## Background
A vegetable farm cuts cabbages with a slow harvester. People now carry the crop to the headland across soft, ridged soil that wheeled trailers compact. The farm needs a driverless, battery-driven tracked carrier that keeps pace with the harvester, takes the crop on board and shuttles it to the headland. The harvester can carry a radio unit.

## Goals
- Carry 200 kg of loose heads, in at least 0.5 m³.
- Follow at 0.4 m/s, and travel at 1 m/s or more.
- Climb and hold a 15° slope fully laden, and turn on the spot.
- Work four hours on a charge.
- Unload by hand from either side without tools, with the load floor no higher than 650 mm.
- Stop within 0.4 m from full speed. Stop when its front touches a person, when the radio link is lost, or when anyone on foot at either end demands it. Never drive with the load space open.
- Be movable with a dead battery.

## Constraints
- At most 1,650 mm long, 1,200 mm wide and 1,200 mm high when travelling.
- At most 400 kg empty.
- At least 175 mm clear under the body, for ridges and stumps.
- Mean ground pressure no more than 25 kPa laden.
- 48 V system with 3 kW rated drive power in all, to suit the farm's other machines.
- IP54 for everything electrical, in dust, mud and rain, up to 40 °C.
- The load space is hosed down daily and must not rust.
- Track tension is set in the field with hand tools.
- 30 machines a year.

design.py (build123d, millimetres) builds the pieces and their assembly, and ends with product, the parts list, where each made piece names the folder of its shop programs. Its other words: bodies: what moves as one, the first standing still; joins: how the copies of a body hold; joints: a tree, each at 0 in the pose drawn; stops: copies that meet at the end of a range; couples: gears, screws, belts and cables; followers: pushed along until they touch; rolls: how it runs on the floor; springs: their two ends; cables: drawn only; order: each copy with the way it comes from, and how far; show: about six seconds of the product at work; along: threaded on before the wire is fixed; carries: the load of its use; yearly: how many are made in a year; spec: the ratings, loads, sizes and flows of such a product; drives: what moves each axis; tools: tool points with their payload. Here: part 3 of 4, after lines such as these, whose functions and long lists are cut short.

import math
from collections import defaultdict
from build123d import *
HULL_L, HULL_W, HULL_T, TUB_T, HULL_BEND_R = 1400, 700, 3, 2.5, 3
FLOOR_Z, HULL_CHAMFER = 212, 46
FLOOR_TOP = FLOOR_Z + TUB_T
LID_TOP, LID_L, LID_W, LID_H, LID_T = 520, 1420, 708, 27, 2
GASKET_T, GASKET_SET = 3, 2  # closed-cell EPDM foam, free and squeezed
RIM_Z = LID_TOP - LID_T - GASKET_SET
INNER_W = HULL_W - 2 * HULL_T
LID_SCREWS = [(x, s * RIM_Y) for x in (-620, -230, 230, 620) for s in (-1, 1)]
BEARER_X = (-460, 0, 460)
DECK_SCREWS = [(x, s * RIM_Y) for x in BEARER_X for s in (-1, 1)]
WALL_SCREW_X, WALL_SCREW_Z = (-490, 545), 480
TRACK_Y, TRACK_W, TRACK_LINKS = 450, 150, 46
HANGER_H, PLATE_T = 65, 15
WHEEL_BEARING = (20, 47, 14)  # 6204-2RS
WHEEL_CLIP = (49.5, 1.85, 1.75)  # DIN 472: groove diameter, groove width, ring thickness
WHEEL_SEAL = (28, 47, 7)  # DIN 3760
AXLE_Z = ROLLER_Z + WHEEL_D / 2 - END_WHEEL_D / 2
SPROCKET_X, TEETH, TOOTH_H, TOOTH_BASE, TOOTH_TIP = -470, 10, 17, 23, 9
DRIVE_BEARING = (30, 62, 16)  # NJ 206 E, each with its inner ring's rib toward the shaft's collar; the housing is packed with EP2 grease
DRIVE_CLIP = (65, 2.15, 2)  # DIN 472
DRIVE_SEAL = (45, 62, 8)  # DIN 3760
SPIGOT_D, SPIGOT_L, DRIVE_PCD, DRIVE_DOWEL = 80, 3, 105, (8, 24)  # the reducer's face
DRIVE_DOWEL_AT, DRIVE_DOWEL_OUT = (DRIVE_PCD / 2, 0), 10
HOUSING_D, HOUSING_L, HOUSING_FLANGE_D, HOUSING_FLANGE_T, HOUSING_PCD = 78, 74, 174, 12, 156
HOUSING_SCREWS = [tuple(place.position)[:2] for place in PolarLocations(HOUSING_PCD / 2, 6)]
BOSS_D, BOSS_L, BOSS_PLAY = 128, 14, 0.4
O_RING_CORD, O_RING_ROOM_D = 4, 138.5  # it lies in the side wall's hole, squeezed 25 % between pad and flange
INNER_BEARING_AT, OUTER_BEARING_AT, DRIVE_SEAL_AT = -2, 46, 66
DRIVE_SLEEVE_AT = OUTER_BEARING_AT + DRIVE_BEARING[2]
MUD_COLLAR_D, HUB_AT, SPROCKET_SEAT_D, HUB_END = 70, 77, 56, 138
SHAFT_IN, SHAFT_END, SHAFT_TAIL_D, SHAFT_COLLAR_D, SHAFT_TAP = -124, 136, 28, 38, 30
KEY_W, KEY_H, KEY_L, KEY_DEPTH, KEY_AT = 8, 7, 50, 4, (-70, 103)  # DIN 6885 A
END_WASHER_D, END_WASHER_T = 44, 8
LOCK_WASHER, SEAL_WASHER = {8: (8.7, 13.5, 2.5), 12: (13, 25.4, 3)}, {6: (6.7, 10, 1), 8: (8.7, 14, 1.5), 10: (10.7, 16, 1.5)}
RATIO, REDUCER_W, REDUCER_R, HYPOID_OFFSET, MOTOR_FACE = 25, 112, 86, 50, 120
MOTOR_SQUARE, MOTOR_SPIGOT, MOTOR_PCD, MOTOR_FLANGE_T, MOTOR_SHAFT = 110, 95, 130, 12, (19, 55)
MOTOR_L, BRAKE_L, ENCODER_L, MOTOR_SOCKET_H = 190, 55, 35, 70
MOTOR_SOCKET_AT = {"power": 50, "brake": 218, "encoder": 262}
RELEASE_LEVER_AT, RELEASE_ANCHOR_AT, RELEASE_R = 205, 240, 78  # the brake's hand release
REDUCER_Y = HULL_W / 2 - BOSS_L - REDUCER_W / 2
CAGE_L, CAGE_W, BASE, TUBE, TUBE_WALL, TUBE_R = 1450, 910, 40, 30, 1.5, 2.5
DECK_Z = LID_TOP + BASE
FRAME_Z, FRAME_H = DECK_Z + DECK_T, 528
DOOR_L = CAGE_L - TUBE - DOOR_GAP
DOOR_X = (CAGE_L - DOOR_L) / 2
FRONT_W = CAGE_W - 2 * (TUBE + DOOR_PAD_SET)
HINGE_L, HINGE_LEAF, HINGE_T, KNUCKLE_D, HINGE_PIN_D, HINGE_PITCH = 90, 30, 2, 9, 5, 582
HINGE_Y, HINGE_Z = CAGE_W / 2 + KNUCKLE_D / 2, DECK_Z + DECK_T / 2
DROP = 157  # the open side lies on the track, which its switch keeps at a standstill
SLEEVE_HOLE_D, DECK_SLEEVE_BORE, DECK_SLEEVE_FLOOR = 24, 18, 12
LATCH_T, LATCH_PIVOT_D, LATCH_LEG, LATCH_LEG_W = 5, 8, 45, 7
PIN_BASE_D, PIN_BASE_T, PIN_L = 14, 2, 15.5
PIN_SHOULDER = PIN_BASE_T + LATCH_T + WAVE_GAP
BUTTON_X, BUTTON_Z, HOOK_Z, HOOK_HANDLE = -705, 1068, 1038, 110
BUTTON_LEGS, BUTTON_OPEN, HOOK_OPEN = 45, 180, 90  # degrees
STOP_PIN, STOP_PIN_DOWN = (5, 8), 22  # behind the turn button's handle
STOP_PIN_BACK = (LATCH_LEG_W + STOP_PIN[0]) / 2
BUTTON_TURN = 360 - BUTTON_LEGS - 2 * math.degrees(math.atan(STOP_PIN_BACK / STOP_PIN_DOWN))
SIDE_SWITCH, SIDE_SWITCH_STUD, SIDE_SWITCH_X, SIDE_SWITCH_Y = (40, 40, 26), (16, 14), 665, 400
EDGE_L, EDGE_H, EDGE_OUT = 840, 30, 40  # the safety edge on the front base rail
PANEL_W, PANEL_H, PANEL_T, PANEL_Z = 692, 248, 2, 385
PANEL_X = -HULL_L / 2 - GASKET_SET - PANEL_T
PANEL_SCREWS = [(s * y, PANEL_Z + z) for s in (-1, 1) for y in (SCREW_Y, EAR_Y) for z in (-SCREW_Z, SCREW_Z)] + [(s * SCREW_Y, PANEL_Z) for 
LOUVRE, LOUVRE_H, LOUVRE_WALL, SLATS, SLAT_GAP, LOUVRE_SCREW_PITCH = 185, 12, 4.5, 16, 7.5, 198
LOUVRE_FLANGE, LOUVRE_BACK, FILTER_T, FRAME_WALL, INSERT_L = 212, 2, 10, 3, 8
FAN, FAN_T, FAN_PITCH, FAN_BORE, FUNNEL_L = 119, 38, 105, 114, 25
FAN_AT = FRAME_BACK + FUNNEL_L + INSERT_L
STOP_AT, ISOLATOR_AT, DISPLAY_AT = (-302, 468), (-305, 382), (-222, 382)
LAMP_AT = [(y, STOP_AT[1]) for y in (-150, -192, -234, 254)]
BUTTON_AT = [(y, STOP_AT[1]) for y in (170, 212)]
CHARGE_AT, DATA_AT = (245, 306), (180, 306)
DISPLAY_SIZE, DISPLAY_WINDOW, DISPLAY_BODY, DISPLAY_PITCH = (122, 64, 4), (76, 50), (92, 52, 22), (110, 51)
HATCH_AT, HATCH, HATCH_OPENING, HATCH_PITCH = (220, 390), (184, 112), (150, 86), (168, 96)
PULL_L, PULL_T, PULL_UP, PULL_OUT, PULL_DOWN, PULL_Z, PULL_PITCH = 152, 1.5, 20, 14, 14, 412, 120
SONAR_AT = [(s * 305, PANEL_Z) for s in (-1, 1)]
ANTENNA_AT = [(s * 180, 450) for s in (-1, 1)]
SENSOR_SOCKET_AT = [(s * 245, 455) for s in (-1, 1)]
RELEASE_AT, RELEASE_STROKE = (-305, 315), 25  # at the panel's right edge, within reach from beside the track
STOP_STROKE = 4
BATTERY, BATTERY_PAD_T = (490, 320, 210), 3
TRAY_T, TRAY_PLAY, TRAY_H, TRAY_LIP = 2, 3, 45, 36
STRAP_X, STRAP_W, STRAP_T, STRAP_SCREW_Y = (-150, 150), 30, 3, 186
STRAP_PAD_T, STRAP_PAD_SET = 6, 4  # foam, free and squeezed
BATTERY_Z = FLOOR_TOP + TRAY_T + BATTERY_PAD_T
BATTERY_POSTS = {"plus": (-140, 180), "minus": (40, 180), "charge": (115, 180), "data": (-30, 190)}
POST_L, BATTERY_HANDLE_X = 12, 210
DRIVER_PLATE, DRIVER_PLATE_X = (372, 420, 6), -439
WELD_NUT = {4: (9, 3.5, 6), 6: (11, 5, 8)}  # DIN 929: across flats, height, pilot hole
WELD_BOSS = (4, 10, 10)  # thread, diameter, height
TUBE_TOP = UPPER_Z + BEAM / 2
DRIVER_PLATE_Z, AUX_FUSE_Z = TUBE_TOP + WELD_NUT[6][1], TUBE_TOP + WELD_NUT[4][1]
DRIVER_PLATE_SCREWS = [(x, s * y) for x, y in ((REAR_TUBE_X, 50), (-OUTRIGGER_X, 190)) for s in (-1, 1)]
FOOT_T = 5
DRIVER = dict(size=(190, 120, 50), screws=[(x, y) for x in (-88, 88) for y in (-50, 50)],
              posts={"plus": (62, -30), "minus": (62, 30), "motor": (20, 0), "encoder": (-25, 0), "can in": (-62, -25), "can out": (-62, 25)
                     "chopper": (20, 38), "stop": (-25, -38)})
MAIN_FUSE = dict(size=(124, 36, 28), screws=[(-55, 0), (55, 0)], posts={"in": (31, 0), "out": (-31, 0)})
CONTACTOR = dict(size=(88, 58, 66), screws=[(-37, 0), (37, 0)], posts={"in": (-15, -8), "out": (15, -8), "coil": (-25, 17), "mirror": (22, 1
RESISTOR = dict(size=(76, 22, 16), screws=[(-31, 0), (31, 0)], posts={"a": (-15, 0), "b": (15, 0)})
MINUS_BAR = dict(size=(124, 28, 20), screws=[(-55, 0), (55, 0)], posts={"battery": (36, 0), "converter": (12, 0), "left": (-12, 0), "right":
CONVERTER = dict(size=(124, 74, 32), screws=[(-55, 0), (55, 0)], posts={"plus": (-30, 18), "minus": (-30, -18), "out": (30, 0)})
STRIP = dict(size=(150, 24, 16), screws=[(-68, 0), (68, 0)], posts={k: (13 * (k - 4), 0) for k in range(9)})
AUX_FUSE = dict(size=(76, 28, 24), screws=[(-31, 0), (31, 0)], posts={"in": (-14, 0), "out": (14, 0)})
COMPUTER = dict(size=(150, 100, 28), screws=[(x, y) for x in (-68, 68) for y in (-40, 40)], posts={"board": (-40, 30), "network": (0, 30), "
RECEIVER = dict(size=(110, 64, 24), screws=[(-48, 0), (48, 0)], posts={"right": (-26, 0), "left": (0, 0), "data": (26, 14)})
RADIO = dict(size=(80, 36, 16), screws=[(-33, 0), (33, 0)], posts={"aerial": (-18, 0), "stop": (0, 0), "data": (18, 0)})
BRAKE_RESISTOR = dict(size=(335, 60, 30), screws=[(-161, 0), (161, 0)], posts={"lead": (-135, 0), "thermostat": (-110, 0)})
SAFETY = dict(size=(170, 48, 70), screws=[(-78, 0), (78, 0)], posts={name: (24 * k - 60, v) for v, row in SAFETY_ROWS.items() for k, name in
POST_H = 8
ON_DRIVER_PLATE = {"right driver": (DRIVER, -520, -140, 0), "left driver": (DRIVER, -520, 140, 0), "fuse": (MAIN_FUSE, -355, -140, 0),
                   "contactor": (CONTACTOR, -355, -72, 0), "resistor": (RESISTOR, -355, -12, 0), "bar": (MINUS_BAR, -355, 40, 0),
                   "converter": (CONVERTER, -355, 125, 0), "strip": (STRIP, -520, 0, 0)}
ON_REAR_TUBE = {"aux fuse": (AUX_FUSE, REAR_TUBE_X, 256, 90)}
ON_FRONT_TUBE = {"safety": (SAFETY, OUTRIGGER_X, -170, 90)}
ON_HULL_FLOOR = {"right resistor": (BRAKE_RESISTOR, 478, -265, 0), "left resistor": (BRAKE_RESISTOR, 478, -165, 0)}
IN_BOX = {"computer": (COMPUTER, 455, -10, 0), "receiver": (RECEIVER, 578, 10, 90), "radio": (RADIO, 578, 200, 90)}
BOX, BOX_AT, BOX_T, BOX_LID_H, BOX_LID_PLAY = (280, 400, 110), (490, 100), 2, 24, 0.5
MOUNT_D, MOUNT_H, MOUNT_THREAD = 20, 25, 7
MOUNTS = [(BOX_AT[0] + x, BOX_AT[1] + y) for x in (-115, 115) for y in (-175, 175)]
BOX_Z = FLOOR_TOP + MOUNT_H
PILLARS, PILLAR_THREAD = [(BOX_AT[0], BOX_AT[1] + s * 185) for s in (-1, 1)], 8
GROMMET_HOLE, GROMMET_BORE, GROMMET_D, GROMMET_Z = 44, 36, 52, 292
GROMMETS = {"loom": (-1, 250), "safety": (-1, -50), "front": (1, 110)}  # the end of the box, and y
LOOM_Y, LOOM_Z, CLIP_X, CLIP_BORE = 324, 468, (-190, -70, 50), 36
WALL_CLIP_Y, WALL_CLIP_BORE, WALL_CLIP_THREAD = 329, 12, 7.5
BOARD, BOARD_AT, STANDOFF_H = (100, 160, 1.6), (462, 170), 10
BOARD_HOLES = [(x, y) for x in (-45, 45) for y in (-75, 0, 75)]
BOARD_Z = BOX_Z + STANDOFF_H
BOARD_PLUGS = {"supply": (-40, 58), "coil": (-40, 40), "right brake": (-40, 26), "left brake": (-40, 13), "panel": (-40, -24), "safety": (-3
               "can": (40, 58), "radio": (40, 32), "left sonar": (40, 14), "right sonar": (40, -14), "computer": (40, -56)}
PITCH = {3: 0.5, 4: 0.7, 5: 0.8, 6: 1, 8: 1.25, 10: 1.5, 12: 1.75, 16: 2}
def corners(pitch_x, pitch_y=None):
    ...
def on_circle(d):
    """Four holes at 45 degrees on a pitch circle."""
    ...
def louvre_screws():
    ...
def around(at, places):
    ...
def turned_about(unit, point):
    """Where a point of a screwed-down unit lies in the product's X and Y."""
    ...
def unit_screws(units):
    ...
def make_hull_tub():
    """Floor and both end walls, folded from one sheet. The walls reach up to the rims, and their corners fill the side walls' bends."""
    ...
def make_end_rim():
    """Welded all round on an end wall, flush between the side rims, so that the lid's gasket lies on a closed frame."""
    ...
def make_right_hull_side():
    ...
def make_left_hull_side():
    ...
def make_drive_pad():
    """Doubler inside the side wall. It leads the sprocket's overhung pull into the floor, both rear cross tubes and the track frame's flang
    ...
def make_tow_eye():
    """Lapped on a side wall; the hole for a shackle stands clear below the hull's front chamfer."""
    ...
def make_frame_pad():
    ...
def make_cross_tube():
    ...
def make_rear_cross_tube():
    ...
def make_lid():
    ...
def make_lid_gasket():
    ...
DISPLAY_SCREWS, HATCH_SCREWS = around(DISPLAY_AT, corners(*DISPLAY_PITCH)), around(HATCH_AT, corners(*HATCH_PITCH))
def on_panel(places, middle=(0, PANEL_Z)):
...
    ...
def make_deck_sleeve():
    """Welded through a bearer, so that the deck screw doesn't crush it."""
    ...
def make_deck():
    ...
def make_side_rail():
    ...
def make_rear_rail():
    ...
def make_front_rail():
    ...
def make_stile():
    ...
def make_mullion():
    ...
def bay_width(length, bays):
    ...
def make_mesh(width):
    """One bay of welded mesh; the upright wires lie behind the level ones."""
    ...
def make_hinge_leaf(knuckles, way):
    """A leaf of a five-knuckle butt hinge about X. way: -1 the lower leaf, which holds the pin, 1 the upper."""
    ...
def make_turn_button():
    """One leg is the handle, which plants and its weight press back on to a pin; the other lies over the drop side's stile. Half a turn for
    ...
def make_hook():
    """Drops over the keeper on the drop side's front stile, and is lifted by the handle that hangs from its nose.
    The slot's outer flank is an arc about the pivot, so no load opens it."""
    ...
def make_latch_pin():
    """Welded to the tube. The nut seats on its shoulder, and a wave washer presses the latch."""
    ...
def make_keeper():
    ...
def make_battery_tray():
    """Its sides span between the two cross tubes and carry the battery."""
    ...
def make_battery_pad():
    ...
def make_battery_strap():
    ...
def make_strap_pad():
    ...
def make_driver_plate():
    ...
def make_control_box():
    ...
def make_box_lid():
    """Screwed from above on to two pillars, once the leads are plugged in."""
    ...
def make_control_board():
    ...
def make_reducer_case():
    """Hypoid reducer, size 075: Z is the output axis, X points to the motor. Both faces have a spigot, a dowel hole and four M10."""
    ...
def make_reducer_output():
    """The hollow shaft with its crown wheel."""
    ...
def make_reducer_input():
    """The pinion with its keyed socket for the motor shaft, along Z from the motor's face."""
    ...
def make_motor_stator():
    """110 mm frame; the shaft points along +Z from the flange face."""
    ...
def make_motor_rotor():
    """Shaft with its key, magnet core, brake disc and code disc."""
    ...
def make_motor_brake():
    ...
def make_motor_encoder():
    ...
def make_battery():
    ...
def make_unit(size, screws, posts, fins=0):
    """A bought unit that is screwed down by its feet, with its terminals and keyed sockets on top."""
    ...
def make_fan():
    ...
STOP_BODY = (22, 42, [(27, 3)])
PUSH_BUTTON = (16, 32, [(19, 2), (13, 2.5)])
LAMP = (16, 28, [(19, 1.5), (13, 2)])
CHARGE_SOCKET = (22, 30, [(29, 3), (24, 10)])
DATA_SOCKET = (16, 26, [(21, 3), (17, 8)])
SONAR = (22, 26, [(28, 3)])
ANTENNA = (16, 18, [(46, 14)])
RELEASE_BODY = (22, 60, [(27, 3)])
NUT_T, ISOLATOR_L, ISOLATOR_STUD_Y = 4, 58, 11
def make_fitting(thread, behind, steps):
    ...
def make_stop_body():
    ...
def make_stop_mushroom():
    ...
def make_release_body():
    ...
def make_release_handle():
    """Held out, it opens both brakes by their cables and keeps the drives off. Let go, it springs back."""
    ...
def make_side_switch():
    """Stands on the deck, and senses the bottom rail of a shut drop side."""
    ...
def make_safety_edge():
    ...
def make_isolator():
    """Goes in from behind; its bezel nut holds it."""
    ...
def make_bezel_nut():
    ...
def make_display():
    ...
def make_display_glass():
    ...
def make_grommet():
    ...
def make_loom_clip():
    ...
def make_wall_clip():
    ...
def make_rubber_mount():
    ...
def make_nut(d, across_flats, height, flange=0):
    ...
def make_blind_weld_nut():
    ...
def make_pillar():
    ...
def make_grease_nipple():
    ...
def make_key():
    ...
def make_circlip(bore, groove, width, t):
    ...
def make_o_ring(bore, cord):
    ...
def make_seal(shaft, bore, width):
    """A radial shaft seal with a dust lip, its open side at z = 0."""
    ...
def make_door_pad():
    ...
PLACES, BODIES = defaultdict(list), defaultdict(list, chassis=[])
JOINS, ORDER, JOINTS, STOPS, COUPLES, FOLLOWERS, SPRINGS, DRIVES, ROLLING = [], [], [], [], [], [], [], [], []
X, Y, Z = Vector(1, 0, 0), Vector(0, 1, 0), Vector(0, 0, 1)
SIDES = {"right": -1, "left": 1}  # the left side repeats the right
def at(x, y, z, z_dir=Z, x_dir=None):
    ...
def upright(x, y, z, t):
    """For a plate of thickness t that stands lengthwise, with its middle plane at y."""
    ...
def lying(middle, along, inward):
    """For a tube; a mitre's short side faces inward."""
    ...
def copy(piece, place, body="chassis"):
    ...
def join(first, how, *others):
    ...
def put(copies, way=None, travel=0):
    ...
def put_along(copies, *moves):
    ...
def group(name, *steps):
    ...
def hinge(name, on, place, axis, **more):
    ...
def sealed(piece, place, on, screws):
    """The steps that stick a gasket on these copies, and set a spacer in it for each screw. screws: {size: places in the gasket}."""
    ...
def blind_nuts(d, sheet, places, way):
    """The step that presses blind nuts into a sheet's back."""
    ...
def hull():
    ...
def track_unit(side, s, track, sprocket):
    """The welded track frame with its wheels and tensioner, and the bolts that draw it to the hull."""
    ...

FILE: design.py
def drive(side, s):
    """Bearing unit, gearmotor and sprocket. Gives the sprocket's name and the steps. The gearmotor slides on to the fixed shaft, and hangs on it and a dowel until its screws are in."""
    turning, rotor_body, out = f"{side} sprocket", f"{side} rotor", s * Y

    def on_shaft(along):
        return at(SPROCKET_X, s * (HULL_W / 2 + along), AXLE_Z, out)

    def screwed(d, length, places):
        return [put([copy(f"Sealing washer M{d}", on_shaft(HOUSING_FLANGE_T) * Pos(*p)) for p in places], out, length + 5),
                put([copy(f"Cap screw M{d}x{length}", on_shaft(HOUSING_FLANGE_T + SEAL_WASHER[d][2]) * Pos(*p)) for p in places], out, length + 5)]

    reducer, motor = at(SPROCKET_X, s * REDUCER_Y, AXLE_Z, -Y), at(SPROCKET_X + MOTOR_FACE, s * REDUCER_Y, AXLE_Z + HYPOID_OFFSET, -X)
    case, output, pinion = copy("Reducer case", reducer), copy("Reducer output", reducer, turning), copy("Reducer input", motor, rotor_body)
    stator, rotor = copy("Motor stator", motor), copy("Motor rotor", motor, rotor_body)
    brake, encoder = copy("Motor brake", motor), copy("Motor encoder", motor)
    motor_screws = [copy("Cap screw M8x25", motor * at(u, v, -MOTOR_FLANGE_T, -Z)) for u, v in on_circle(MOTOR_PCD)]
    gearmotor = group(f"{side} gearmotor", put([case, output, pinion]), put([stator, rotor, brake, encoder], X, 70), put(motor_screws, X, 30))

    housing, shaft = copy("Bearing housing", on_shaft(0)), copy("Drive shaft", on_shaft(0), turning)
    inner, outer = ([copy("Drive bearing outer ring", on_shaft(along)), copy("Drive bearing inner ring", on_shaft(along), turning)] for along in (INNER_BEARING_AT, OUTER_BEARING_AT))
    clips = [copy("Drive circlip", on_shaft(along)) for along in (INNER_BEARING_AT - DRIVE_CLIP[2], DRIVE_SLEEVE_AT)]
    seal, sleeve = copy("Drive seal", on_shaft(DRIVE_SEAL_AT)), copy("Drive sleeve", on_shaft(DRIVE_SLEEVE_AT), turning)
    keys = [copy("Key", on_shaft(along) * at(d / 2 - KEY_DEPTH, 0, 0, X, Z), turning) for along, d in zip(KEY_AT, (SHAFT_TAIL_D, DRIVE_BEARING[0]))]
    dowel, o_ring = copy("Drive dowel", on_shaft(-BOSS_L - DRIVE_DOWEL_OUT) * Pos(*DRIVE_DOWEL_AT)), copy("Drive O-ring", on_shaft(-HULL_T / 2))
    join(housing, "press", inner[0], outer[0], seal, dowel)
    join(housing, "snap", *clips)
    join(shaft, "press", inner[1], outer[1], *keys)
    cartridge = group(f"{side} bearing unit", put(housing), put(dowel, -out, 20), put(clips[0], -out, 20), put(inner, out, 85), put(shaft, out, 205), put(outer, out, 95),
                      put(clips[1], out, 80), put(seal, out, 80), put(sleeve, out, 80), put(keys, X, 70), put(o_ring, -out, 130))

    hub = copy("Sprocket hub", on_shaft(0), turning)
    sprocket = copy("Sprocket", upright(SPROCKET_X, s * TRACK_Y, AXLE_Z, PLATE_T), turning)
    join(hub, "weld", sprocket)
    washer, lock = copy("End washer", on_shaft(HUB_END), turning), copy("Lock washer", on_shaft(HUB_END + END_WASHER_T), turning)
    bolt = copy("Hex bolt M12x30", on_shaft(HUB_END + END_WASHER_T + LOCK_WASHER[12][2]), turning)
    hinge(turning, "chassis", (SPROCKET_X, s * TRACK_Y, AXLE_Z), Y)
    hinge(rotor_body, "chassis", motor.position, X)
    COUPLES.append({"follows": rotor_body, "drive": turning, "ratio": RATIO, "between": [pinion, output], "unit": True})
    # 4.8 N m rated and 9.6 peak at 3000 rpm, through 25:1 at 92 %
    DRIVES.append({"joint": turning, "by": [stator, rotor], "rated": 110, "peak": 220, "speed": 3000 * 6 / RATIO, "brake": True})
    return sprocket, [put(cartridge, out, 135), *screwed(8, 25, HOUSING_SCREWS), put_along(gearmotor, out * (SHAFT_IN + 5), Z * 320), *screwed(10, 45, on_circle(DRIVE_PCD)),
                      put(group(turning, put(hub), put(sprocket, out, 50)), out, 90), put(washer, out, 20), put(lock, out, 20), put(bolt, out, 35)]


def cable_clips(side, s):
    """Three stuck on a side wall for the loom, and two screwed to it from outside for single leads."""
    stuck = [copy("Loom clip", at(x, s * LOOM_Y, LOOM_Z, s * X)) for x in CLIP_X]
    join(f"{side.title()} hull side-1", "glue", *stuck)

    def on_wall(piece, y, way):
        return [copy(piece, at(x, s * y, WALL_SCREW_Z, way * s * Y)) for x in WALL_SCREW_X]

    return [put(stuck, -s * Y, 50), put_along(on_wall("Wall clip", INNER_W / 2, -1), -s * Y * 60, Z * 60), put(on_wall("Sealing washer M6", HULL_W / 2, 1), s * Y, 20),
            put(on_wall("Button screw M6x10", HULL_W / 2 + SEAL_WASHER[6][2], 1), s * Y, 20)]


def screwed_down(units):
    """Sets bought units on the face that they share, and gives the steps for them and their screws."""
    z = UNIT_Z[next(iter(units))]
    parts = [copy(UNIT_NAMES[name], at(x, y, z) * Rot(0, 0, turn)) for name, (_, x, y, turn) in units.items()]
    return [put(parts, Z, 80), put([copy("Cap screw M4x12", at(x, y, z + FOOT_T)) for x, y in unit_screws(units)], Z, 70)]


UNIT_NAMES = {"right driver": "Motor driver", "left driver": "Motor driver", "fuse": "Main fuse", "contactor": "Contactor", "resistor": "Precharge resistor",
              "bar": "Negative busbar", "converter": "Converter", "strip": "Terminal strip", "aux fuse": "Control fuse", "computer": "Navigation computer",
              "receiver": "Ranging receiver", "radio": "Radio modem", "safety": "Safety controller", "right resistor": "Brake resistor", "left resistor": "Brake resistor"}
UNIT_LEVELS = [(ON_DRIVER_PLATE, DRIVER_PLATE_Z + DRIVER_PLATE[2]), (ON_REAR_TUBE, AUX_FUSE_Z), (ON_FRONT_TUBE, TUBE_TOP + WELD_BOSS[2]),
               (ON_HULL_FLOOR, FLOOR_TOP + WELD_BOSS[2]), (IN_BOX, BOX_Z + BOX_T)]
UNITS, UNIT_Z = {name: unit for units, _ in UNIT_LEVELS for name, unit in units.items()}, {name: z for units, z in UNIT_LEVELS for name in units}


def power_electrics():
    """The driver plate slides in through the rear opening, and is screwed down from above."""
    top = DRIVER_PLATE_Z + DRIVER_PLATE[2]
    plate = group("driver plate", put(copy("Driver plate", at(DRIVER_PLATE_X, 0, DRIVER_PLATE_Z))), *screwed_down(ON_DRIVER_PLATE))
    return [put_along(plate, Z * 25, -X * 480), put([copy("Button screw M6x12", at(x, y, top)) for x, y in DRIVER_PLATE_SCREWS], Z, 20),
            *screwed_down(ON_REAR_TUBE), *screwed_down(ON_FRONT_TUBE), *screwed_down(ON_HULL_FLOOR)]


def control_box():
    """The open box is lowered into the hull. Gives its steps, and those that close it when the harness is plugged in."""
    (x, y), (length, _, height) = BOX_AT, BOX
    box, top = copy("Control box", at(x, y, BOX_Z)), BOX_Z + height + 2 * BOX_T
    under = [copy("Clinch nut M4", at(u, v, BOX_Z, -Z)) for u, v in unit_screws(IN_BOX) + PILLARS]
    posts = around(BOARD_AT, BOARD_HOLES)
    standoffs = [copy("Standoff", at(u, v, BOX_Z)) for u, v in posts]
    grommets = {copy("Grommet", at(x + way * length / 2, v, GROMMET_Z, way * X)): way for way, v in GROMMETS.values()}
    join(box, "press", *under, *standoffs)
    join(box, "snap", *grommets)
    unit = group("control box", put(box), put(under, -Z, 10), put(standoffs, -Z, 15), *[put(grommet, way * X, 15) for grommet, way in grommets.items()],
                 put([copy("Rubber mount", at(u, v, BOX_Z - MOUNT_H)) for u, v in MOUNTS], -Z, 10),
                 put([copy("Button screw M6x8", at(u, v, BOX_Z + BOX_T)) for u, v in MOUNTS], Z, 120),
                 put(copy("Control board", at(*BOARD_AT, BOARD_Z)), Z, 110), put([copy("Button screw M3x6", at(u, v, BOARD_Z + BOARD[2])) for u, v in posts], Z, 110),
                 *screwed_down(IN_BOX), put([copy("Pillar", at(u, v, BOX_Z + BOX_T)) for u, v in PILLARS], Z, 20))
    return ([put(unit, Z, 310), put([copy("Sealing washer M6", at(u, v, FLOOR_Z, -Z)) for u, v in MOUNTS], -Z, 15),
             put([copy("Button screw M6x10", at(u, v, FLOOR_Z - SEAL_WASHER[6][2], -Z)) for u, v in MOUNTS], -Z, 15)],
            [put(copy("Box lid", at(x, y, top, -Z)), Z, 200), put([copy("Button screw M4x8", at(u, v, top)) for u, v in PILLARS], Z, 15)])


def vent(panel, outside, out, fan):
    """A filter unit in an end panel: the frame is screwed on behind it, and mat and louvre go in from outside."""
    inside = at(outside - out.X * (PANEL_T + GASKET_SET), 0, PANEL_Z, out)
    frame, louvre = copy("Fan frame" if fan else "Filter frame", inside), copy("Louvre", inside)
    join(frame, "snap", louvre)
    steps = [*sealed("Louvre gasket", at(outside - out.X * PANEL_T, 0, PANEL_Z, -out), [panel], {}), put(frame, -out, 20),
             put([copy("Button screw M5x12", at(outside, y, z, out)) for y, z in louvre_screws()], out, 15),
             put(copy("Filter mat", inside * Pos(0, 0, -LOUVRE_BACK - FILTER_T)), out, 25), put(louvre, out, 25)]
    if fan:
        back = inside * at(0, 0, -FAN_AT, -Z)
        steps += [put(copy("Fan", back), -out, 10), put([copy("Cap screw M4x45", back * Pos(u, v, FAN_T)) for u, v in corners(FAN_PITCH)], -out, 50)]
    return steps


def hand_control(name, pieces, place, outside, out, way, stroke):
    """A stop button or pull handle in a 22 mm hole: its body, its moving part and its nut. The button latches; the handle springs back."""
    pair = [copy(piece, at(outside, *place, out), body) for piece, body in zip(pieces, ("chassis", name))]
    JOINTS.append({"name": name, "type": "slide", "on": "chassis", "moves": name, "at": (outside, *place), "axis": way, "range": [0, stroke], "holds_by": pair})
    return [put(pair, out, 70), put(copy("Panel nut M22", at(outside - out.X * PANEL_T, *place, -out)), -out, 65)]


def through_panel(fittings, outside, out):
    """Fittings (piece, thread, (y, z)) that go in from outside, and their nuts."""
    return [put([copy(piece, at(outside, y, z, out)) for piece, _, (y, z) in fittings], out, 50),
            put([copy(f"Panel nut M{d}", at(outside - out.X * PANEL_T, y, z, -out)) for _, d, (y, z) in fittings], -out, 42)]


def screwed_on(unit, out):
    """The steps that close an end of the hull with its panel."""
    return [*sealed("Panel gasket", at(out.X * HULL_L / 2, 0, PANEL_Z, out), ["Hull tub-1"], {5: on_panel(PANEL_SCREWS)}), put(unit, out, 110),
            put([copy("Black screw M5x12", at(-out.X * PANEL_X, *p, out)) for p in PANEL_SCREWS], out, 15)]


def front_panel():
    panel = copy("Front panel", at(-PANEL_X - PANEL_T, 0, PANEL_Z, X))
    fittings = [*[("Ultrasonic sensor", 22, p) for p in SONAR_AT], *[("Antenna", 16, p) for p in ANTENNA_AT], *[("Sensor socket", 16, p) for p in SENSOR_SOCKET_AT]]
    return screwed_on(group("front panel", put(panel), *vent(panel, -PANEL_X, X, False), *through_panel(fittings, -PANEL_X, X),
                            *hand_control("front stop button", ("Stop button", "Stop mushroom"), STOP_AT, -PANEL_X, X, -X, STOP_STROKE),
                            *hand_control("brake release", ("Release body", "Release handle"), RELEASE_AT, -PANEL_X, X, X, RELEASE_STROKE)), X)


def rear_panel():
    def outside(place, proud=0):
        return at(PANEL_X - proud, *place, -X)

    panel = copy("Rear panel", outside((0, PANEL_Z), -PANEL_T))
    fittings = [*[("Lamp", 16, p) for p in LAMP_AT], *[("Push button", 16, p) for p in BUTTON_AT], ("Charge socket", 22, CHARGE_AT), ("Data socket", 16, DATA_AT)]
    hatch_face = GASKET_SET + PANEL_T
    plate = copy("Hatch", outside(HATCH_AT, GASKET_SET))
    hatch = group("hatch", put(plate), blind_nuts(4, plate, [(PANEL_X - GASKET_SET, *p) for p in pull_screws()], X),
                  put(copy("Pull", outside((HATCH_AT[0], PULL_Z), hatch_face)), -X, 20),
                  put([copy("Button screw M4x8", outside(p, hatch_face + PULL_T)) for p in pull_screws()], -X, 15))
    unit = group("rear panel", put(panel), blind_nuts(4, panel, [(PANEL_X + PANEL_T, *p) for p in DISPLAY_SCREWS + HATCH_SCREWS], X),
                 *vent(panel, PANEL_X, -X, True), *through_panel(fittings, PANEL_X, -X),
                 *hand_control("stop button", ("Stop button", "Stop mushroom"), STOP_AT, PANEL_X, -X, X, STOP_STROKE),
                 put(copy("Isolator", outside(ISOLATOR_AT)), X, 25), put(copy("Bezel nut", outside(ISOLATOR_AT)), -X, 25),
                 *sealed("Display gasket", outside(DISPLAY_AT), [panel], {4: corners(*DISPLAY_PITCH)}),
                 put([copy(name, outside(DISPLAY_AT, GASKET_SET)) for name in ("Display", "Display glass")], -X, 30),
                 put([copy("Button screw M4x12", outside(p, GASKET_SET + DISPLAY_SIZE[2])) for p in DISPLAY_SCREWS], -X, 15),
                 *sealed("Hatch gasket", outside(HATCH_AT), [panel], {4: corners(*HATCH_PITCH)}), put(hatch, -X, 15),
                 put([copy("Black screw M4x10", outside(p, hatch_face)) for p in HATCH_SCREWS], -X, 15))
    return screwed_on(unit, -X)


def battery():
    floor, lip = FLOOR_TOP + TRAY_T, FLOOR_TOP + TRAY_H
    pad = copy("Battery pad", at(0, 0, floor))
    join("Battery tray-1", "glue", pad)
    straps = []
    for k, x in enumerate(STRAP_X, 1):
        strap, foam = copy("Battery strap", at(x, 0, lip)), copy("Strap pad", at(x, 0, BATTERY_Z + BATTERY[2] + STRAP_PAD_SET, -Z))
        join(strap, "glue", foam)
        straps.append(put(group(f"strap {k}", put(strap), put(foam, -Z, 200)), Z, 270))
    return [put(pad, Z, 310), put(copy("Battery", at(0, 0, BATTERY_Z)), Z, 310), *straps,
            put([copy("Button screw M6x12", at(x, s * STRAP_SCREW_Y, lip + STRAP_T)) for x in STRAP_X for s in (-1, 1)], Z, 20)]


def cage_frame(rail, mesh, middle, along, length, bays, body="chassis"):
    """A mitred frame with its mullions and mesh. Gives its steps, its bottom rail, and its uprights along it."""
    middle, reach, rise = Vector(*middle, FRAME_Z + FRAME_H / 2), (length - TUBE) / 2, (FRAME_H - TUBE) / 2
    pitch = bay_width(length, bays) + TUBE
    bottom, top = (copy(rail, lying(middle + Z * (way * rise), along, -way * Z), body) for way in (-1, 1))
    stiles = [copy("Stile", lying(middle + along * (way * reach), Z, -way * along), body) for way in (-1, 1)]
    mullions = [copy("Mullion", lying(middle + along * (k * pitch - reach), Z, along), body) for k in range(1, bays)]
    uprights = [stiles[0], *mullions, stiles[1]]
    for tube in uprights:
        join(tube, "weld", bottom, top)  # TIG
    meshes = [copy(mesh, lying(middle + along * ((k + 0.5) * pitch - reach), along, Z), body) for k in range(bays)]
    for k, bay in enumerate(meshes):
        join(bay, "weld", bottom, top, *uprights[k:k + 2])
    return [put(bottom), put(uprights, Z, 40), put(top, Z, 40), put(meshes, along.cross(Z), 30)], bottom, uprights


def latch(piece, body, pin_place, plate_place, out):
    """A latch on its welded pin and bush, with a wave washer under the nut. Gives the pin, the latch, the spring washer and the steps."""
    pin, plate = copy("Latch pin", pin_place), copy(piece, plate_place, body)
    bush = copy("Latch bush", pin_place * Pos(0, 0, PIN_BASE_T))
    wave = copy("Wave washer", pin_place * Pos(0, 0, PIN_BASE_T + LATCH_T + 0.05))  # presses with 95 N; drawn as a flat ring
    washer, nut = copy("Washer M6", pin_place * Pos(0, 0, PIN_SHOULDER)), copy("Dome nut", pin_place * Pos(0, 0, PIN_SHOULDER + 1.6))
    return pin, plate, wave, [put(name, out, 20) for name in (bush, plate, wave, washer, nut)]

def cage(tracks):
    z, x, y = LID_TOP + BASE / 2, (CAGE_L - BASE) / 2, (CAGE_W - BASE) / 2
    long_rails = {s: copy("Base side rail", lying((0, s * y, z), X, -s * Y)) for s in (-1, 1)}
    end_rails = [copy("Base end rail", lying((s * x, 0, z), Y, -s * X)) for s in (-1, 1)]
    bearers = [copy("Bearer", at(u, 0, z, Z, Y)) for u in BEARER_X]
    sleeves = [copy("Deck sleeve", at(u, v, LID_TOP)) for u, v in DECK_SCREWS]
    deck = copy("Deck", at(0, 0, DECK_Z))
    for rail in long_rails.values():
        join(rail, "weld", *end_rails, *bearers, deck)  # TIG
    for k, sleeve in enumerate(sleeves):
        join(sleeve, "weld", bearers[k // 2])
    join(deck, "weld", *end_rails, *bearers)
    x = (CAGE_L - TUBE) / 2
    rear_steps, rear_rail, rear_posts = cage_frame("Rear rail", "Rear mesh", (-x, 0), Y, CAGE_W, 2)
    front_steps, front_rail, front_posts = cage_frame("Front rail", "Front mesh", (x, 0), Y, FRONT_W, 2)
    join(deck, "weld", rear_rail, front_rail)
    steps = [put(long_rails[-1]), put(end_rails + bearers, Y, 60), put(long_rails[1], Y, 60), put(sleeves, Z, 50), put(deck, Z, 20),
             put(group("rear frame", *rear_steps), Z, 20), put(group("front frame", *front_steps), Z, 20)]
    after_welding = []
    for side, s in SIDES.items():
        door, button_body, hook_body, out = f"{side} side", f"{side} turn button", f"{side} hook", s * Y
        door_steps, rail, posts = cage_frame("Side rail", "Side mesh", (DOOR_X, s * (CAGE_W - TUBE) / 2), X, DOOR_L, 3, door)
        keeper = copy("Keeper", at(CAGE_L / 2, s * (CAGE_W - TUBE) / 2, HOOK_Z, X), door)
        join(keeper, "weld", posts[-1])
        steps.append(put(group(door, *door_steps, put(keeper, X, 15)), out, 40))
        for k in (-1, 0, 1):
            place = at(DOOR_X + k * HINGE_PITCH, s * HINGE_Y, HINGE_Z, out, -s * X)
            fixed, moving = copy("Hinge lower leaf", place), copy("Hinge upper leaf", place, door)
            join(fixed, "weld", long_rails[s])
            join(moving, "weld", rail)
            steps.append(put([fixed, moving], out, 15))

        face, pivot_y, front_post = s * CAGE_W / 2, s * (FRONT_W - TUBE) / 2, front_posts[0 if s < 0 else -1]
        button_pin, button, button_wave, button_steps = latch("Turn button", button_body, at(BUTTON_X, face, BUTTON_Z, out),
                                                              upright(BUTTON_X, face + s * (PIN_BASE_T + LATCH_T / 2), BUTTON_Z, LATCH_T), out)
        hook_pin, hook, hook_wave, hook_steps = latch("Hook", hook_body, at(CAGE_L / 2, pivot_y, HOOK_Z, X),
                                                      at(CAGE_L / 2 + PIN_BASE_T + LATCH_T * (s < 0), pivot_y, HOOK_Z, s * X), X)
        hook_steps[1]["turn"] = {"at": (CAGE_L / 2, pivot_y, HOOK_Z), "axis": s * X, "angle": 45}
        stop_pin = copy("Stop pin", at(BUTTON_X - STOP_PIN_BACK, face, BUTTON_Z - STOP_PIN_DOWN, out))
        join(rear_posts[0 if s < 0 else -1], "weld", button_pin, stop_pin)
        join(hook_pin, "weld", front_post)
        pads = [copy("Door pad", at(x, s * FRONT_W / 2, pad_z, -out)) for pad_z in (FRAME_Z + 150, HOOK_Z - 40)]
        join(front_post, "glue", *pads)
        steps += [put([button_pin, stop_pin], out, 20), put(hook_pin, X, 20)]
        switch_at = (SIDE_SWITCH_X, s * SIDE_SWITCH_Y)
        after_welding += [put(pads, X, 30), *button_steps, *hook_steps, put(copy("Side switch", at(*switch_at, FRAME_Z)), Z, 30), put(copy("Panel nut M16", at(*switch_at, DECK_Z, -Z)), -Z, 45)]
        hinge(button_body, "chassis", (BUTTON_X, face, BUTTON_Z), -Y, range=[0, BUTTON_TURN], holds_by=[button_wave, button])
        hinge(hook_body, "chassis", (CAGE_L / 2, pivot_y, HOOK_Z), s * X, range=[0, 325], holds_by=[hook_wave, hook])
        hinge(door, "chassis", (DOOR_X, s * HINGE_Y, HINGE_Z), -s * X, range=[0, DROP], after={button_body: BUTTON_OPEN, hook_body: HOOK_OPEN}, holds_by="hand")
        STOPS.extend([{"joint": door, "at": 0, "between": [posts[-1], front_post]},  # it shuts on the two rubber pads between these tubes
                      {"joint": door, "at": DROP, "between": [posts[1], tracks[side]]},
                      {"joint": hook_body, "at": 0, "between": [hook, keeper]}, *[{"joint": button_body, "at": end, "between": [button, stop_pin]} for end in (0, BUTTON_TURN)]])
    edge = copy("Safety edge", at(CAGE_L / 2, 0, z, X))
    join(end_rails[1], "glue", edge)
    screws = [copy("Cap screw M10x30", at(u, v, LID_TOP + DECK_SLEEVE_FLOOR)) for u, v in DECK_SCREWS]
    plugs = [copy("Deck plug", at(u, v, FRAME_Z)) for u, v in DECK_SCREWS]
    for sleeve, stopper in zip(sleeves, plugs):
        join(sleeve, "press", stopper)
    return [put(group("cage", *steps, *after_welding, put(edge, X, 20)), Z, 40), put(screws, Z, 65), put(plugs, Z, 20)]


# Every screw without a lock washer or lock nut goes in with medium thread lock, which is not drawn
main_line, track_names = [put(hull())], {}
for side_name, sign in SIDES.items():
    sprocket_name, drive_steps = drive(side_name, sign)
    track_name = track_names[side_name] = copy("Track", at(0, sign * TRACK_Y, 0, -Y))
    main_line += [*track_unit(side_name, sign, track_name, sprocket_name), *drive_steps]
    main_line.append({"put": [track_name], "in_place": "wound"})  # endless: it is levered over the drawn-back idler, then tensioned
    ROLLING.append([f"{side_name} sprocket", sprocket_name])
box_steps, box_lid_steps = control_box()
main_line += [*[step for side_name, sign in SIDES.items() for step in cable_clips(side_name, sign)], *power_electrics(), *box_steps, *rear_panel(), *front_panel(), *box_lid_steps, *battery(),
              *sealed("Lid gasket", at(0, 0, RIM_Z), ["End rim-1", "End rim-2", "Right hull side-1", "Left hull side-1"], {6: LID_SCREWS, 10: DECK_SCREWS}),
              put(copy("Lid", at(0, 0, LID_TOP, -Z)), Z, 40),
              put([copy("Button screw M6x12", at(x, y, LID_TOP)) for x, y in LID_SCREWS], Z, 20), *cage(track_names)]
ORDER += main_line


# ---------------------------------------------------------------- harness

def cable(d, finish, *path, bend=3.3):
    """A cable along straight runs between these corners, each bent at so many diameters."""
    path = [Vector(p) for p in path]
    ways = [(b - a).normalized() for a, b in zip(path, path[1:])]
    through = [(path[0], ways[0])]
    for corner, into, out in zip(path[1:], ways, ways[1:]):
        reach = bend * d * math.tan(math.radians(into.get_angle(out)) / 2)
        through += [(corner - into * reach, into), (corner + out * reach, out)]
    return {"d": d, "finish": finish, "through": [["chassis", point, way] for point, way in [*through, (path[-1], ways[-1])]]}


def post(unit, terminal):
    placed = UNITS[unit]
    return (*turned_about(placed, placed[0]["posts"][terminal]), UNIT_Z[unit] + placed[0]["size"][2] + POST_H)


def plug(name):
    return (*around(BOARD_AT, [BOARD_PLUGS[name]])[0], BOARD_Z + BOARD[2])


def socket(s, name):
    return SPROCKET_X + MOTOR_FACE + MOTOR_SOCKET_AT[name], s * REDUCER_Y, AXLE_Z + HYPOID_OFFSET + MOTOR_SOCKET_H


def rise(point, z):
    return [point, (*point[:2], z)]


def arch(a, b, z, *via):
    return [*rise(a, z), *[(*p, z) for p in via], *rise(b, z)[::-1]]


def from_battery(name, x=None):
    """A battery terminal, and the first corner behind it."""
    y, z = BATTERY_POSTS[name]
    end = -BATTERY[0] / 2 - POST_L
    return [(end, y, BATTERY_Z + z), (x or end - 40, y, BATTERY_Z + z)]


def from_panel(place, behind, x=-635):
    return [(PANEL_X + behind, *place), (x, *place)]


def to_strip(k, start, dip=0):
    """Each lead's corner above the strip is its slack for taking the panel off."""
    return [*start, *rise(post("strip", k), start[-1][2] - dip)[::-1]]


def bundled(k, pitch, turn=0):
    """Where cable k lies in a round bundle, across and up; 6 is the middle one."""
    return (0, 0) if k == 6 else tuple(polar(0, 0, pitch, math.radians(60 * k + turn)))[:2]


def lifted(start, z):
    """A lead that has no corners of its own rises from its terminal to the loom's height."""
    return start if len(start) > 1 else rise(start[0], z)


def in_loom(k, start, end, joins_at=-245):
    """From the rear bay through the clips on the left wall and the rear grommet to the control box."""
    dy, dz = bundled(k, 13, 30)
    box = BOX_AT[0] - BOX[0] / 2
    return [*lifted(start, LOOM_Z + dz), (joins_at, LOOM_Y + dy, LOOM_Z + dz), (CLIP_X[-1] + 40, LOOM_Y + dy, LOOM_Z + dz),
            (box - 70, GROMMETS["loom"][1] + dy, GROMMET_Z + dz), (box + 28, GROMMETS["loom"][1] + dy, GROMMET_Z + dz), *rise(end, GROMMET_Z + dz)[::-1]]


def along_right(k, start, end, joins_at=-245):
    """From the rear bay through the clips on the right wall, and down to the safety controller or a brake resistor."""
    dy, dz = bundled(k, 13, 30)
    y, z = -LOOM_Y - dy, LOOM_Z + dz
    return [*lifted(start, z), (joins_at, y, z), (CLIP_X[-1] + 40, y, z), *rise(end, z)[::-1]]


def through_wall_clip(k, s):
    return [(WALL_SCREW_X[k] + u, s * WALL_CLIP_Y, WALL_SCREW_Z) for u in (-55, 55)]


def to_front(k, start, place, behind):
    dy, dz = bundled(k, 8)
    box, y, z = BOX_AT[0] + BOX[0] / 2, GROMMETS["front"][1] + dy, GROMMET_Z + dz
    return [*rise(start, z), (box - 25, y, z), (box + 24, y, z), (box + 24, *place), (-PANEL_X - behind, *place)]


def box_to_safety(way, start, terminal):
    box, y, z, end = BOX_AT[0] - BOX[0] / 2, GROMMETS["safety"][1] + 5 * way, GROMMET_Z + 8 * way, post("safety", terminal)
    return [*rise(start, z), (box + 28, y, z), (box - 28, y, z), (box - 28, y, end[2] + 35), *rise(end, end[2] + 35)[::-1]]


def front_to_safety(place, behind, terminal, *via):
    start = (-PANEL_X - behind, *place)
    path = [start, (start[0] - 25, *place), *via]
    return [*path, *rise(post("safety", terminal), path[-1][2])[::-1]]


def from_sensor_socket(place):
    """The lead's plug, which is pulled before the cage is lifted off, and its first corner under the safety edge."""
    return [(-PANEL_X + sum(height for _, height in DATA_SOCKET[2]), *place), ((CAGE_L + EDGE_OUT) / 2, *place)]


def release_cable(s):
    """A Bowden cable from a brake's lever to the pull handle."""
    y, z, handle = s * REDUCER_Y, AXLE_Z + HYPOID_OFFSET - RELEASE_R, (RELEASE_AT[0] + 4 * s, RELEASE_AT[1])
    return [(SPROCKET_X + MOTOR_FACE + RELEASE_LEVER_AT, y, z), (40, y, z), *through_wall_clip(1, s), *[(600, -140, 420)] * (s > 0), (575, *handle), (-PANEL_X - RELEASE_BODY[1], *handle)]


RED, BLACK, ORANGE, GREY, YELLOW = "red plastic", "black rubber", "orange plastic", "grey plastic", "yellow plastic"
isolator_in, isolator_out = ((ISOLATOR_AT[0] + way * ISOLATOR_STUD_Y, ISOLATOR_AT[1]) for way in (-1, 1))
FAN_LEAD = PANEL_T + GASKET_SET + FAN_AT + FAN_T
CABLES = [
    cable(9, RED, *from_battery("plus", post("fuse", "in")[0]), post("fuse", "in")),
    cable(9, RED, *from_panel(isolator_in, ISOLATOR_L, -580), (-580, -205, isolator_in[1]), (-450, -205, isolator_in[1]), *rise(post("fuse", "out"), isolator_in[1])[::-1]),
    cable(9, RED, *from_panel(isolator_out, ISOLATOR_L, -608), (-608, -85, 400), *rise(post("contactor", "in"), 400)[::-1]),
    cable(9, BLACK, *from_battery("minus", post("bar", "battery")[0]), post("bar", "battery")),
    cable(3, RED, *arch(post("resistor", "a"), post("contactor", "in"), 368)),
    cable(3, RED, *arch(post("resistor", "b"), post("contactor", "out"), 368)),
    cable(8, RED, *arch(post("contactor", "in"), post("aux fuse", "in"), 443)),
    cable(4, RED, *arch(post("aux fuse", "out"), post("converter", "plus"), 432)),
    cable(4, BLACK, *arch(post("converter", "minus"), post("bar", "converter"), 350)),
    cable(8, ORANGE, *from_panel(CHARGE_AT, CHARGE_SOCKET[1], -642), (-642, 205, 400), (-400, 205, 400), *from_battery("charge")[::-1]),
    cable(5, GREY, *arch(post("right driver", "can out"), post("left driver", "can in"), 362)),
    cable(5, GREY, *rise(post("left driver", "can out"), 410), (-570, 100, 410), *from_battery("data")[::-1]),
    *[cable(4, GREY, *to_strip(k, from_panel(place, LAMP[1], -645), dip=60 * (k == 0))) for k, place in zip((1, 2, 3, 0), LAMP_AT)],
    *[cable(4, GREY, *to_strip(4 + k, from_panel(place, PUSH_BUTTON[1]))) for k, place in enumerate(BUTTON_AT)],
    cable(5, GREY, *to_strip(6, from_panel(DISPLAY_AT, DISPLAY_BODY[2] - GASKET_SET, -650))),
    cable(4, BLACK, *to_strip(7, from_panel((45, PANEL_Z - 45), FAN_LEAD, -596), dip=-3)),
    cable(9, GREY, *in_loom(6, [post("strip", 8)], plug("panel"))),
    cable(6, RED, *in_loom(5, [post("converter", "out")], plug("supply"), -215)),
    cable(5, GREY, *in_loom(2, [post("contactor", "coil")], plug("coil"))),
    cable(5, GREY, *in_loom(0, [post("right driver", "can in")], plug("can"))),
    cable(6, "blue plastic", *in_loom(1, [*from_panel(DATA_AT, DATA_SOCKET[1], -652), (-652, DATA_AT[0], WALL_SCREW_Z), *through_wall_clip(0, 1)], post("computer", "network"))),
    cable(5, BLACK, *in_loom(3, [socket(-1, "brake")], plug("right brake"), -120)),
    cable(5, BLACK, *in_loom(4, [socket(1, "brake")], plug("left brake"), -110)),
    cable(5, GREY, *arch(plug("computer"), post("computer", "board"), 320)),
    cable(4, BLACK, *arch(post("computer", "receiver"), post("receiver", "data"), 310)),
    cable(4, GREY, *arch(plug("radio"), post("radio", "data"), 315)),
    cable(3, BLACK, *to_front(3, post("receiver", "right"), ANTENNA_AT[0], ANTENNA[1])),
    cable(3, BLACK, *to_front(2, post("receiver", "left"), ANTENNA_AT[1], ANTENNA[1])),
    cable(3, BLACK, *to_front(1, post("radio", "aerial"), ANTENNA_AT[1], ANTENNA[1])),
    cable(5, GREY, *to_front(4, plug("right sonar"), SONAR_AT[0], SONAR[1])),
    cable(5, GREY, *to_front(0, plug("left sonar"), SONAR_AT[1], SONAR[1])),
    cable(5, YELLOW, *along_right(1, [*from_panel(STOP_AT, STOP_BODY[1]), *through_wall_clip(0, -1)], post("safety", "rear stop"))),
    cable(5, YELLOW, *along_right(5, [post("right driver", "stop")], post("safety", "right driver"))),
    cable(5, YELLOW, *along_right(6, [post("left driver", "stop")], post("safety", "left driver"))),
    cable(4, YELLOW, *along_right(3, [post("contactor", "mirror")], post("safety", "mirror"))),
    cable(8, ORANGE, *along_right(0, [*rise(post("right driver", "chopper"), 475), (-320, -200, 475)], post("right resistor", "lead"))),
    cable(8, ORANGE, *along_right(2, [*rise(post("left driver", "chopper"), 495), (-400, -20, 495), (-330, -160, 475)], post("left resistor", "lead"))),
    *[cable(4, YELLOW, *arch(post(unit, "thermostat"), post("safety", unit), 450)) for unit in ON_HULL_FLOOR],
    cable(6, YELLOW, *box_to_safety(-1, plug("safety"), "board")),
    cable(4, YELLOW, *box_to_safety(1, post("radio", "stop"), "radio")),
    cable(5, YELLOW, *front_to_safety(STOP_AT, STOP_BODY[1], "front stop", (560, -290, 430))),
    cable(4, YELLOW, *front_to_safety((RELEASE_AT[0], RELEASE_AT[1] + 7), RELEASE_BODY[1], "release", (619, RELEASE_AT[0], 400))),
    cable(4, BLACK, *from_sensor_socket(SENSOR_SOCKET_AT[0]), ((CAGE_L + EDGE_OUT) / 2, SENSOR_SOCKET_AT[0][0], LID_TOP + (BASE - EDGE_H) / 2)),
]
for (side_name, sign), socket_at in zip(SIDES.items(), SENSOR_SOCKET_AT):
    driver, outside = f"{side_name} driver", from_sensor_socket(socket_at)
    stud = (SIDE_SWITCH_X, sign * SIDE_SWITCH_Y, FRAME_Z - SIDE_SWITCH_STUD[1])
    CABLES += [cable(8, RED, *arch(post("contactor", "out"), post(driver, "plus"), 422)),
               cable(8, BLACK, *arch(post("bar", side_name), post(driver, "minus"), 382)),
               cable(13, ORANGE, *arch(socket(sign, "power"), post(driver, "motor"), 492)),
               cable(6, GREY, *arch(socket(sign, "encoder"), post(driver, "encoder"), 451, (-200, sign * 250))),
               cable(5, BLACK, *release_cable(sign), bend=9),
               cable(4, BLACK, *outside, (outside[-1][0], sign * 300, LID_TOP - 8), (CAGE_L / 2, stud[1], LID_TOP - 8), *rise(stud, LID_TOP - 8)[::-1]),
               cable(5, YELLOW, *front_to_safety(socket_at, DATA_SOCKET[1], f"{side_name} side", (560, sign * 220, 440)))]


# ---------------------------------------------------------------- the product

def made(folder, material, finish, **more):
    return {"folder": folder, "material": material, "finish": finish, **more}


def bought(name, material, finish, grams=None, **more):
    return {"bought": name, "material": material, "finish": finish, **({"grams": grams} if grams else {}), **more}


def female(d, start, end, pitch=None):
    return {"male": False, "d": d, "pitch": pitch or PITCH[d], "from": start, "to": end}


def male(d, start, end, pitch=None):
    return female(d, start, end, pitch) | {"male": True}


def fitting_thread(sizes):
    return [male(sizes[0], (0, 0, 0), (0, 0, -sizes[1]), 1)]


S235, S355, C45, SS304, SS420 = "mild steel S235", "structural steel S355", "steel C45", "stainless steel 304", "stainless steel 420"
AL5052, AL6061, EPDM = "aluminium 5052-H32", "aluminium 6061-T6", "rubber EPDM"
HULL_BLACK, FRAME_GREY, STAINLESS, ZINC = "#17181b paint", "#3a3936 paint", "stainless steel", "zinc steel"
BUTT_HINGE = "stainless butt hinge 90 x 60 x 2, weld-on, with a removable pin"
MOTOR = "brushless servo motor 48 V 1500 W 3000 rpm, 110 frame, with 24 V spring-applied 8 N m brake, hand release lever and 1000-line encoder"
REDUCER = "hypoid gearbox, size 075, 25:1, hollow shaft 28"
DRIVE_ROLLERS = "cylindrical roller bearing NJ 206 E, 30 x 62 x 16"
STOP_SWITCH = "emergency stop switch 22 mm, latching, two normally closed contacts, 24 V 5 A, IP65"
PULL_HANDLE = "spring-return pull handle with switch and two Bowden cables, M22, IP65"
CHARGE_DISPLAY = "battery charge display 24 V 0.5 W, CAN, IP65"
REDUCER_THREADS = [*[female(10, (u, v, way * REDUCER_W / 2), (u, v, way * (REDUCER_W / 2 - 20))) for u, v in on_circle(DRIVE_PCD) for way in (-1, 1)],
                   *[female(8, (MOTOR_FACE, HYPOID_OFFSET + u, v), (MOTOR_FACE - MOTOR_FLANGE_T, HYPOID_OFFSET + u, v)) for u, v in on_circle(MOTOR_PCD)]]
FRAME_INSERTS = [female(5, (u, v, GASKET_SET), (u, v, -INSERT_L - 2)) for u, v in corners(LOUVRE_SCREW_PITCH)]
FAN_INSERTS = [female(4, (u, v, -FAN_AT), (u, v, INSERT_L - FAN_AT)) for u, v in corners(FAN_PITCH)]
PAYLOAD = 200
DROP_SIDES = [f"{side} side" for side in SIDES]
LATCHES_OPEN = {f"{side} {part}": angle for side in SIDES for part, angle in (("turn button", BUTTON_OPEN), ("hook", HOOK_OPEN))}

if __name__ == "__main__":
    def copies(name, piece):
        return [place * piece for place in PLACES[name]]

    assembly = Compound(children=[
        *copies("Hull tub", make_hull_tub()),  # Hull tub
        *copies("Right hull side", make_right_hull_side()),  # Right hull side
        *copies("Left hull side", make_left_hull_side()),  # Left hull side
        *copies("End rim", make_end_rim()),  # End rim
        *copies("Tow eye", make_tow_eye()),  # Tow eye
        *copies("Drive pad", make_drive_pad()),  # Drive pad
        *copies("Frame pad", make_frame_pad()),  # Frame pad
        *copies("Cross tube", make_cross_tube()),  # Cross tube
        *copies("Rear cross tube", make_rear_cross_tube()),  # Rear cross tube
        *copies("Battery tray", make_battery_tray()),  # Battery tray
        *copies("Battery strap", make_battery_strap()),  # Battery strap
        *copies("Rear panel", make_rear_panel()),  # Rear panel
        *copies("Front panel", make_front_panel()),  # Front panel
        *copies("Hatch", make_hatch()),  # Hatch
        *copies("Lid", make_lid()),  # Lid
        *copies("Lid gasket", make_lid_gasket()),  # Lid gasket
        *copies("Panel gasket", make_panel_gasket()),  # Panel gasket
        *copies("Hatch gasket", make_hatch_gasket()),  # Hatch gasket
        *copies("Display gasket", make_display_gasket()),  # Display gasket
        *copies("Louvre gasket", make_louvre_gasket()),  # Louvre gasket
        *copies("Strap pad", make_strap_pad()),  # Strap pad
        *copies("Battery pad", make_battery_pad()),  # Battery pad
        *copies("Pull", make_pull()),  # Pull
        *copies("Louvre", make_louvre()),  # Louvre
        *copies("Filter frame", make_filter_frame()),  # Filter frame
        *copies("Fan frame", make_filter_frame(funnel=True)),  # Fan frame
        *copies("Filter mat", make_filter_mat()),  # Filter mat
        *copies("Driver plate", make_driver_plate()),  # Driver plate
        *copies("Control box", make_control_box()),  # Control box
        *copies("Box lid", make_box_lid()),  # Box lid
        *copies("Control board", make_control_board()),  # Control board
        *copies("Lower beam", make_lower_beam()),  # Lower beam
        *copies("Upper beam", make_upper_beam()),  # Upper beam
        *copies("Outrigger", make_outrigger()),  # Outrigger
        *copies("Guide tube", make_guide_tube()),  # Guide tube
        *copies("Guide bush", make_guide_bush()),  # Guide bush
        *copies("Beam cap", make_beam_cap()),  # Beam cap
        *copies("Mitre cap", make_mitre_cap()),  # Mitre cap
        *copies("Outer cheek", make_outer_cheek()),  # Outer cheek
        *copies("Inner cheek", make_inner_cheek()),  # Inner cheek
        *copies("Slider", make_slider()),  # Slider
        *copies("Frame flange", make_frame_flange()),  # Frame flange
        *copies("Screw block", make_screw_block()),  # Screw block
        *copies("Roller pad", make_roller_pad()),  # Roller pad
        *copies("Roller foot", make_roller_foot()),  # Roller foot
        *copies("Hanger", make_hanger()),  # Hanger
        *copies("Wheel hub", make_wheel_hub()),  # Wheel hub
        *copies("Idler hub", make_idler_hub()),  # Idler hub
        *copies("Idler disc", make_idler_disc()),  # Idler disc
        *copies("Yoke", make_yoke()),  # Yoke
        *copies("Fork arm", make_fork_arm()),  # Fork arm
        *copies("Sprocket hub", make_sprocket_hub()),  # Sprocket hub
        *copies("Wheel axle", make_wheel_axle()),  # Wheel axle
        *copies("Idler axle", make_idler_axle()),  # Idler axle
        *copies("Seal sleeve", make_seal_sleeve()),  # Seal sleeve
        *copies("Spring seat", make_spring_seat()),  # Spring seat
        *copies("Wheel disc", make_wheel_disc()),  # Wheel disc
        *copies("Recoil spring", make_recoil_spring()),  # Recoil spring
        *copies("Sprocket", make_sprocket()),  # Sprocket
        *copies("End washer", make_end_washer()),  # End washer
        *copies("Drive shaft", make_drive_shaft()),  # Drive shaft
        *copies("Bearing housing", make_bearing_housing()),  # Bearing housing
        *copies("Drive sleeve", make_drive_sleeve()),  # Drive sleeve
        *copies("Base side rail", make_base_side_rail()),  # Base side rail
        *copies("Base end rail", make_base_end_rail()),  # Base end rail
        *copies("Bearer", make_bearer()),  # Bearer
        *copies("Deck sleeve", make_deck_sleeve()),  # Deck sleeve
        *copies("Deck", make_deck()),  # Deck
        *copies("Side rail", make_side_rail()),  # Side rail
        *copies("Rear rail", make_rear_rail()),  # Rear rail
        *copies("Front rail", make_front_rail()),  # Front rail
        *copies("Stile", make_stile()),  # Stile
        *copies("Mullion", make_mullion()),  # Mullion
        *copies("Turn button", make_turn_button()),  # Turn button
        *copies("Hook", make_hook()),  # Hook
        *copies("Latch pin", make_latch_pin()),  # Latch pin
        *copies("Keeper", make_keeper()),  # Keeper
        *copies("Track", make_track()),  # Track
        *copies("Side mesh", make_mesh(bay_width(DOOR_L, 3))),  # Side mesh
        *copies("Rear mesh", make_mesh(bay_width(CAGE_W, 2))),  # Rear mesh
        *copies("Front mesh", make_mesh(bay_width(FRONT_W, 2))),  # Front mesh
        *copies("Hinge lower leaf", make_hinge_leaf(3, -1)),  # Hinge lower leaf
        *copies("Hinge upper leaf", make_hinge_leaf(2, 1)),  # Hinge upper leaf
        *copies("Reducer case", make_reducer_case()),  # Reducer case
        *copies("Reducer output", make_reducer_output()),  # Reducer output
        *copies("Reducer input", make_reducer_input()),  # Reducer input
        *copies("Motor stator", make_motor_stator()),  # Motor stator
        *copies("Motor rotor", make_motor_rotor()),  # Motor rotor
        *copies("Motor brake", make_motor_brake()),  # Motor brake
        *copies("Motor encoder", make_motor_encoder()),  # Motor encoder
        *copies("Battery", make_battery()),  # Battery
        *copies("Motor driver", make_unit(**DRIVER, fins=4)),  # Motor driver
        *copies("Main fuse", make_unit(**MAIN_FUSE)),  # Main fuse
        *copies("Contactor", make_unit(**CONTACTOR)),  # Contactor
        *copies("Precharge resistor", make_unit(**RESISTOR)),  # Precharge resistor
        *copies("Negative busbar", make_unit(**MINUS_BAR)),  # Negative busbar
        *copies("Converter", make_unit(**CONVERTER, fins=2)),  # Converter
        *copies("Terminal strip", make_unit(**STRIP)),  # Terminal strip
        *copies("Control fuse", make_unit(**AUX_FUSE)),  # Control fuse
        *copies("Navigation computer", make_unit(**COMPUTER, fins=2)),  # Navigation computer
        *copies("Ranging receiver", make_unit(**RECEIVER)),  # Ranging receiver
        *copies("Radio modem", make_unit(**RADIO)),  # Radio modem
        *copies("Safety controller", make_unit(**SAFETY)),  # Safety controller
        *copies("Brake resistor", make_unit(**BRAKE_RESISTOR, fins=2)),  # Brake resistor
        *copies("Side switch", make_side_switch()),  # Side switch
        *copies("Safety edge", make_safety_edge()),  # Safety edge
        *copies("Release body", make_release_body()),  # Release body
        *copies("Release handle", make_release_handle()),  # Release handle
        *copies("Fan", make_fan()),  # Fan
        *copies("Stop button", make_stop_body()),  # Stop button
        *copies("Stop mushroom", make_stop_mushroom()),  # Stop mushroom
        *copies("Push button", make_fitting(*PUSH_BUTTON)),  # Push button
        *copies("Lamp", make_fitting(*LAMP)),  # Lamp
        *copies("Charge socket", make_fitting(*CHARGE_SOCKET)),  # Charge socket
        *copies("Data socket", make_fitting(*DATA_SOCKET)),  # Data socket
        *copies("Sensor socket", make_fitting(*DATA_SOCKET)),  # Sensor socket
        *copies("Ultrasonic sensor", make_fitting(*SONAR)),  # Ultrasonic sensor
        *copies("Antenna", make_fitting(*ANTENNA)),  # Antenna
        *copies("Isolator", make_isolator()),  # Isolator
        *copies("Bezel nut", make_bezel_nut()),  # Bezel nut
        *copies("Display", make_display()),  # Display
        *copies("Display glass", make_display_glass()),  # Display glass
        *copies("Panel nut M16", make_nut(16, 19, NUT_T)),  # Panel nut M16
        *copies("Panel nut M22", make_nut(22, 25, NUT_T)),  # Panel nut M22
        *copies("Grommet", make_grommet()),  # Grommet
        *copies("Loom clip", make_loom_clip()),  # Loom clip
        *copies("Wall clip", make_wall_clip()),  # Wall clip
        *copies("Pillar", make_pillar()),  # Pillar
        *copies("Rubber mount", make_rubber_mount()),  # Rubber mount
        *copies("Door pad", make_door_pad()),  # Door pad
        *copies("Wheel bearing inner ring", ring(WHEEL_BEARING[0], 28.6, WHEEL_BEARING[2])),  # Wheel bearing inner ring
        *copies("Wheel bearing outer ring", ring(29.2, *WHEEL_BEARING[1:])),  # Wheel bearing outer ring
        *copies("Drive bearing inner ring", ring(DRIVE_BEARING[0], 46, DRIVE_BEARING[2])),  # Drive bearing inner ring
        *copies("Drive bearing outer ring", ring(46.4, *DRIVE_BEARING[1:])),  # Drive bearing outer ring
        *copies("Wheel circlip", make_circlip(WHEEL_BEARING[1], *WHEEL_CLIP)),  # Wheel circlip
        *copies("Drive circlip", make_circlip(DRIVE_BEARING[1], *DRIVE_CLIP)),  # Drive circlip
        *copies("Wheel seal", make_seal(*WHEEL_SEAL)),  # Wheel seal
        *copies("Drive seal", make_seal(*DRIVE_SEAL)),  # Drive seal
        *copies("Drive O-ring", make_o_ring(BOSS_D, O_RING_CORD)),  # Drive O-ring
        *copies("Grease nipple", make_grease_nipple()),  # Grease nipple
        *copies("Key", make_key()),  # Key
        *copies("Axle nut", make_nut(16, 24, 16, flange=34.5)),  # Axle nut
        *copies("Blind weld nut M10", make_blind_weld_nut()),  # Blind weld nut M10
        *copies("Weld nut M4", make_nut(4, *WELD_NUT[4][:2])),  # Weld nut M4
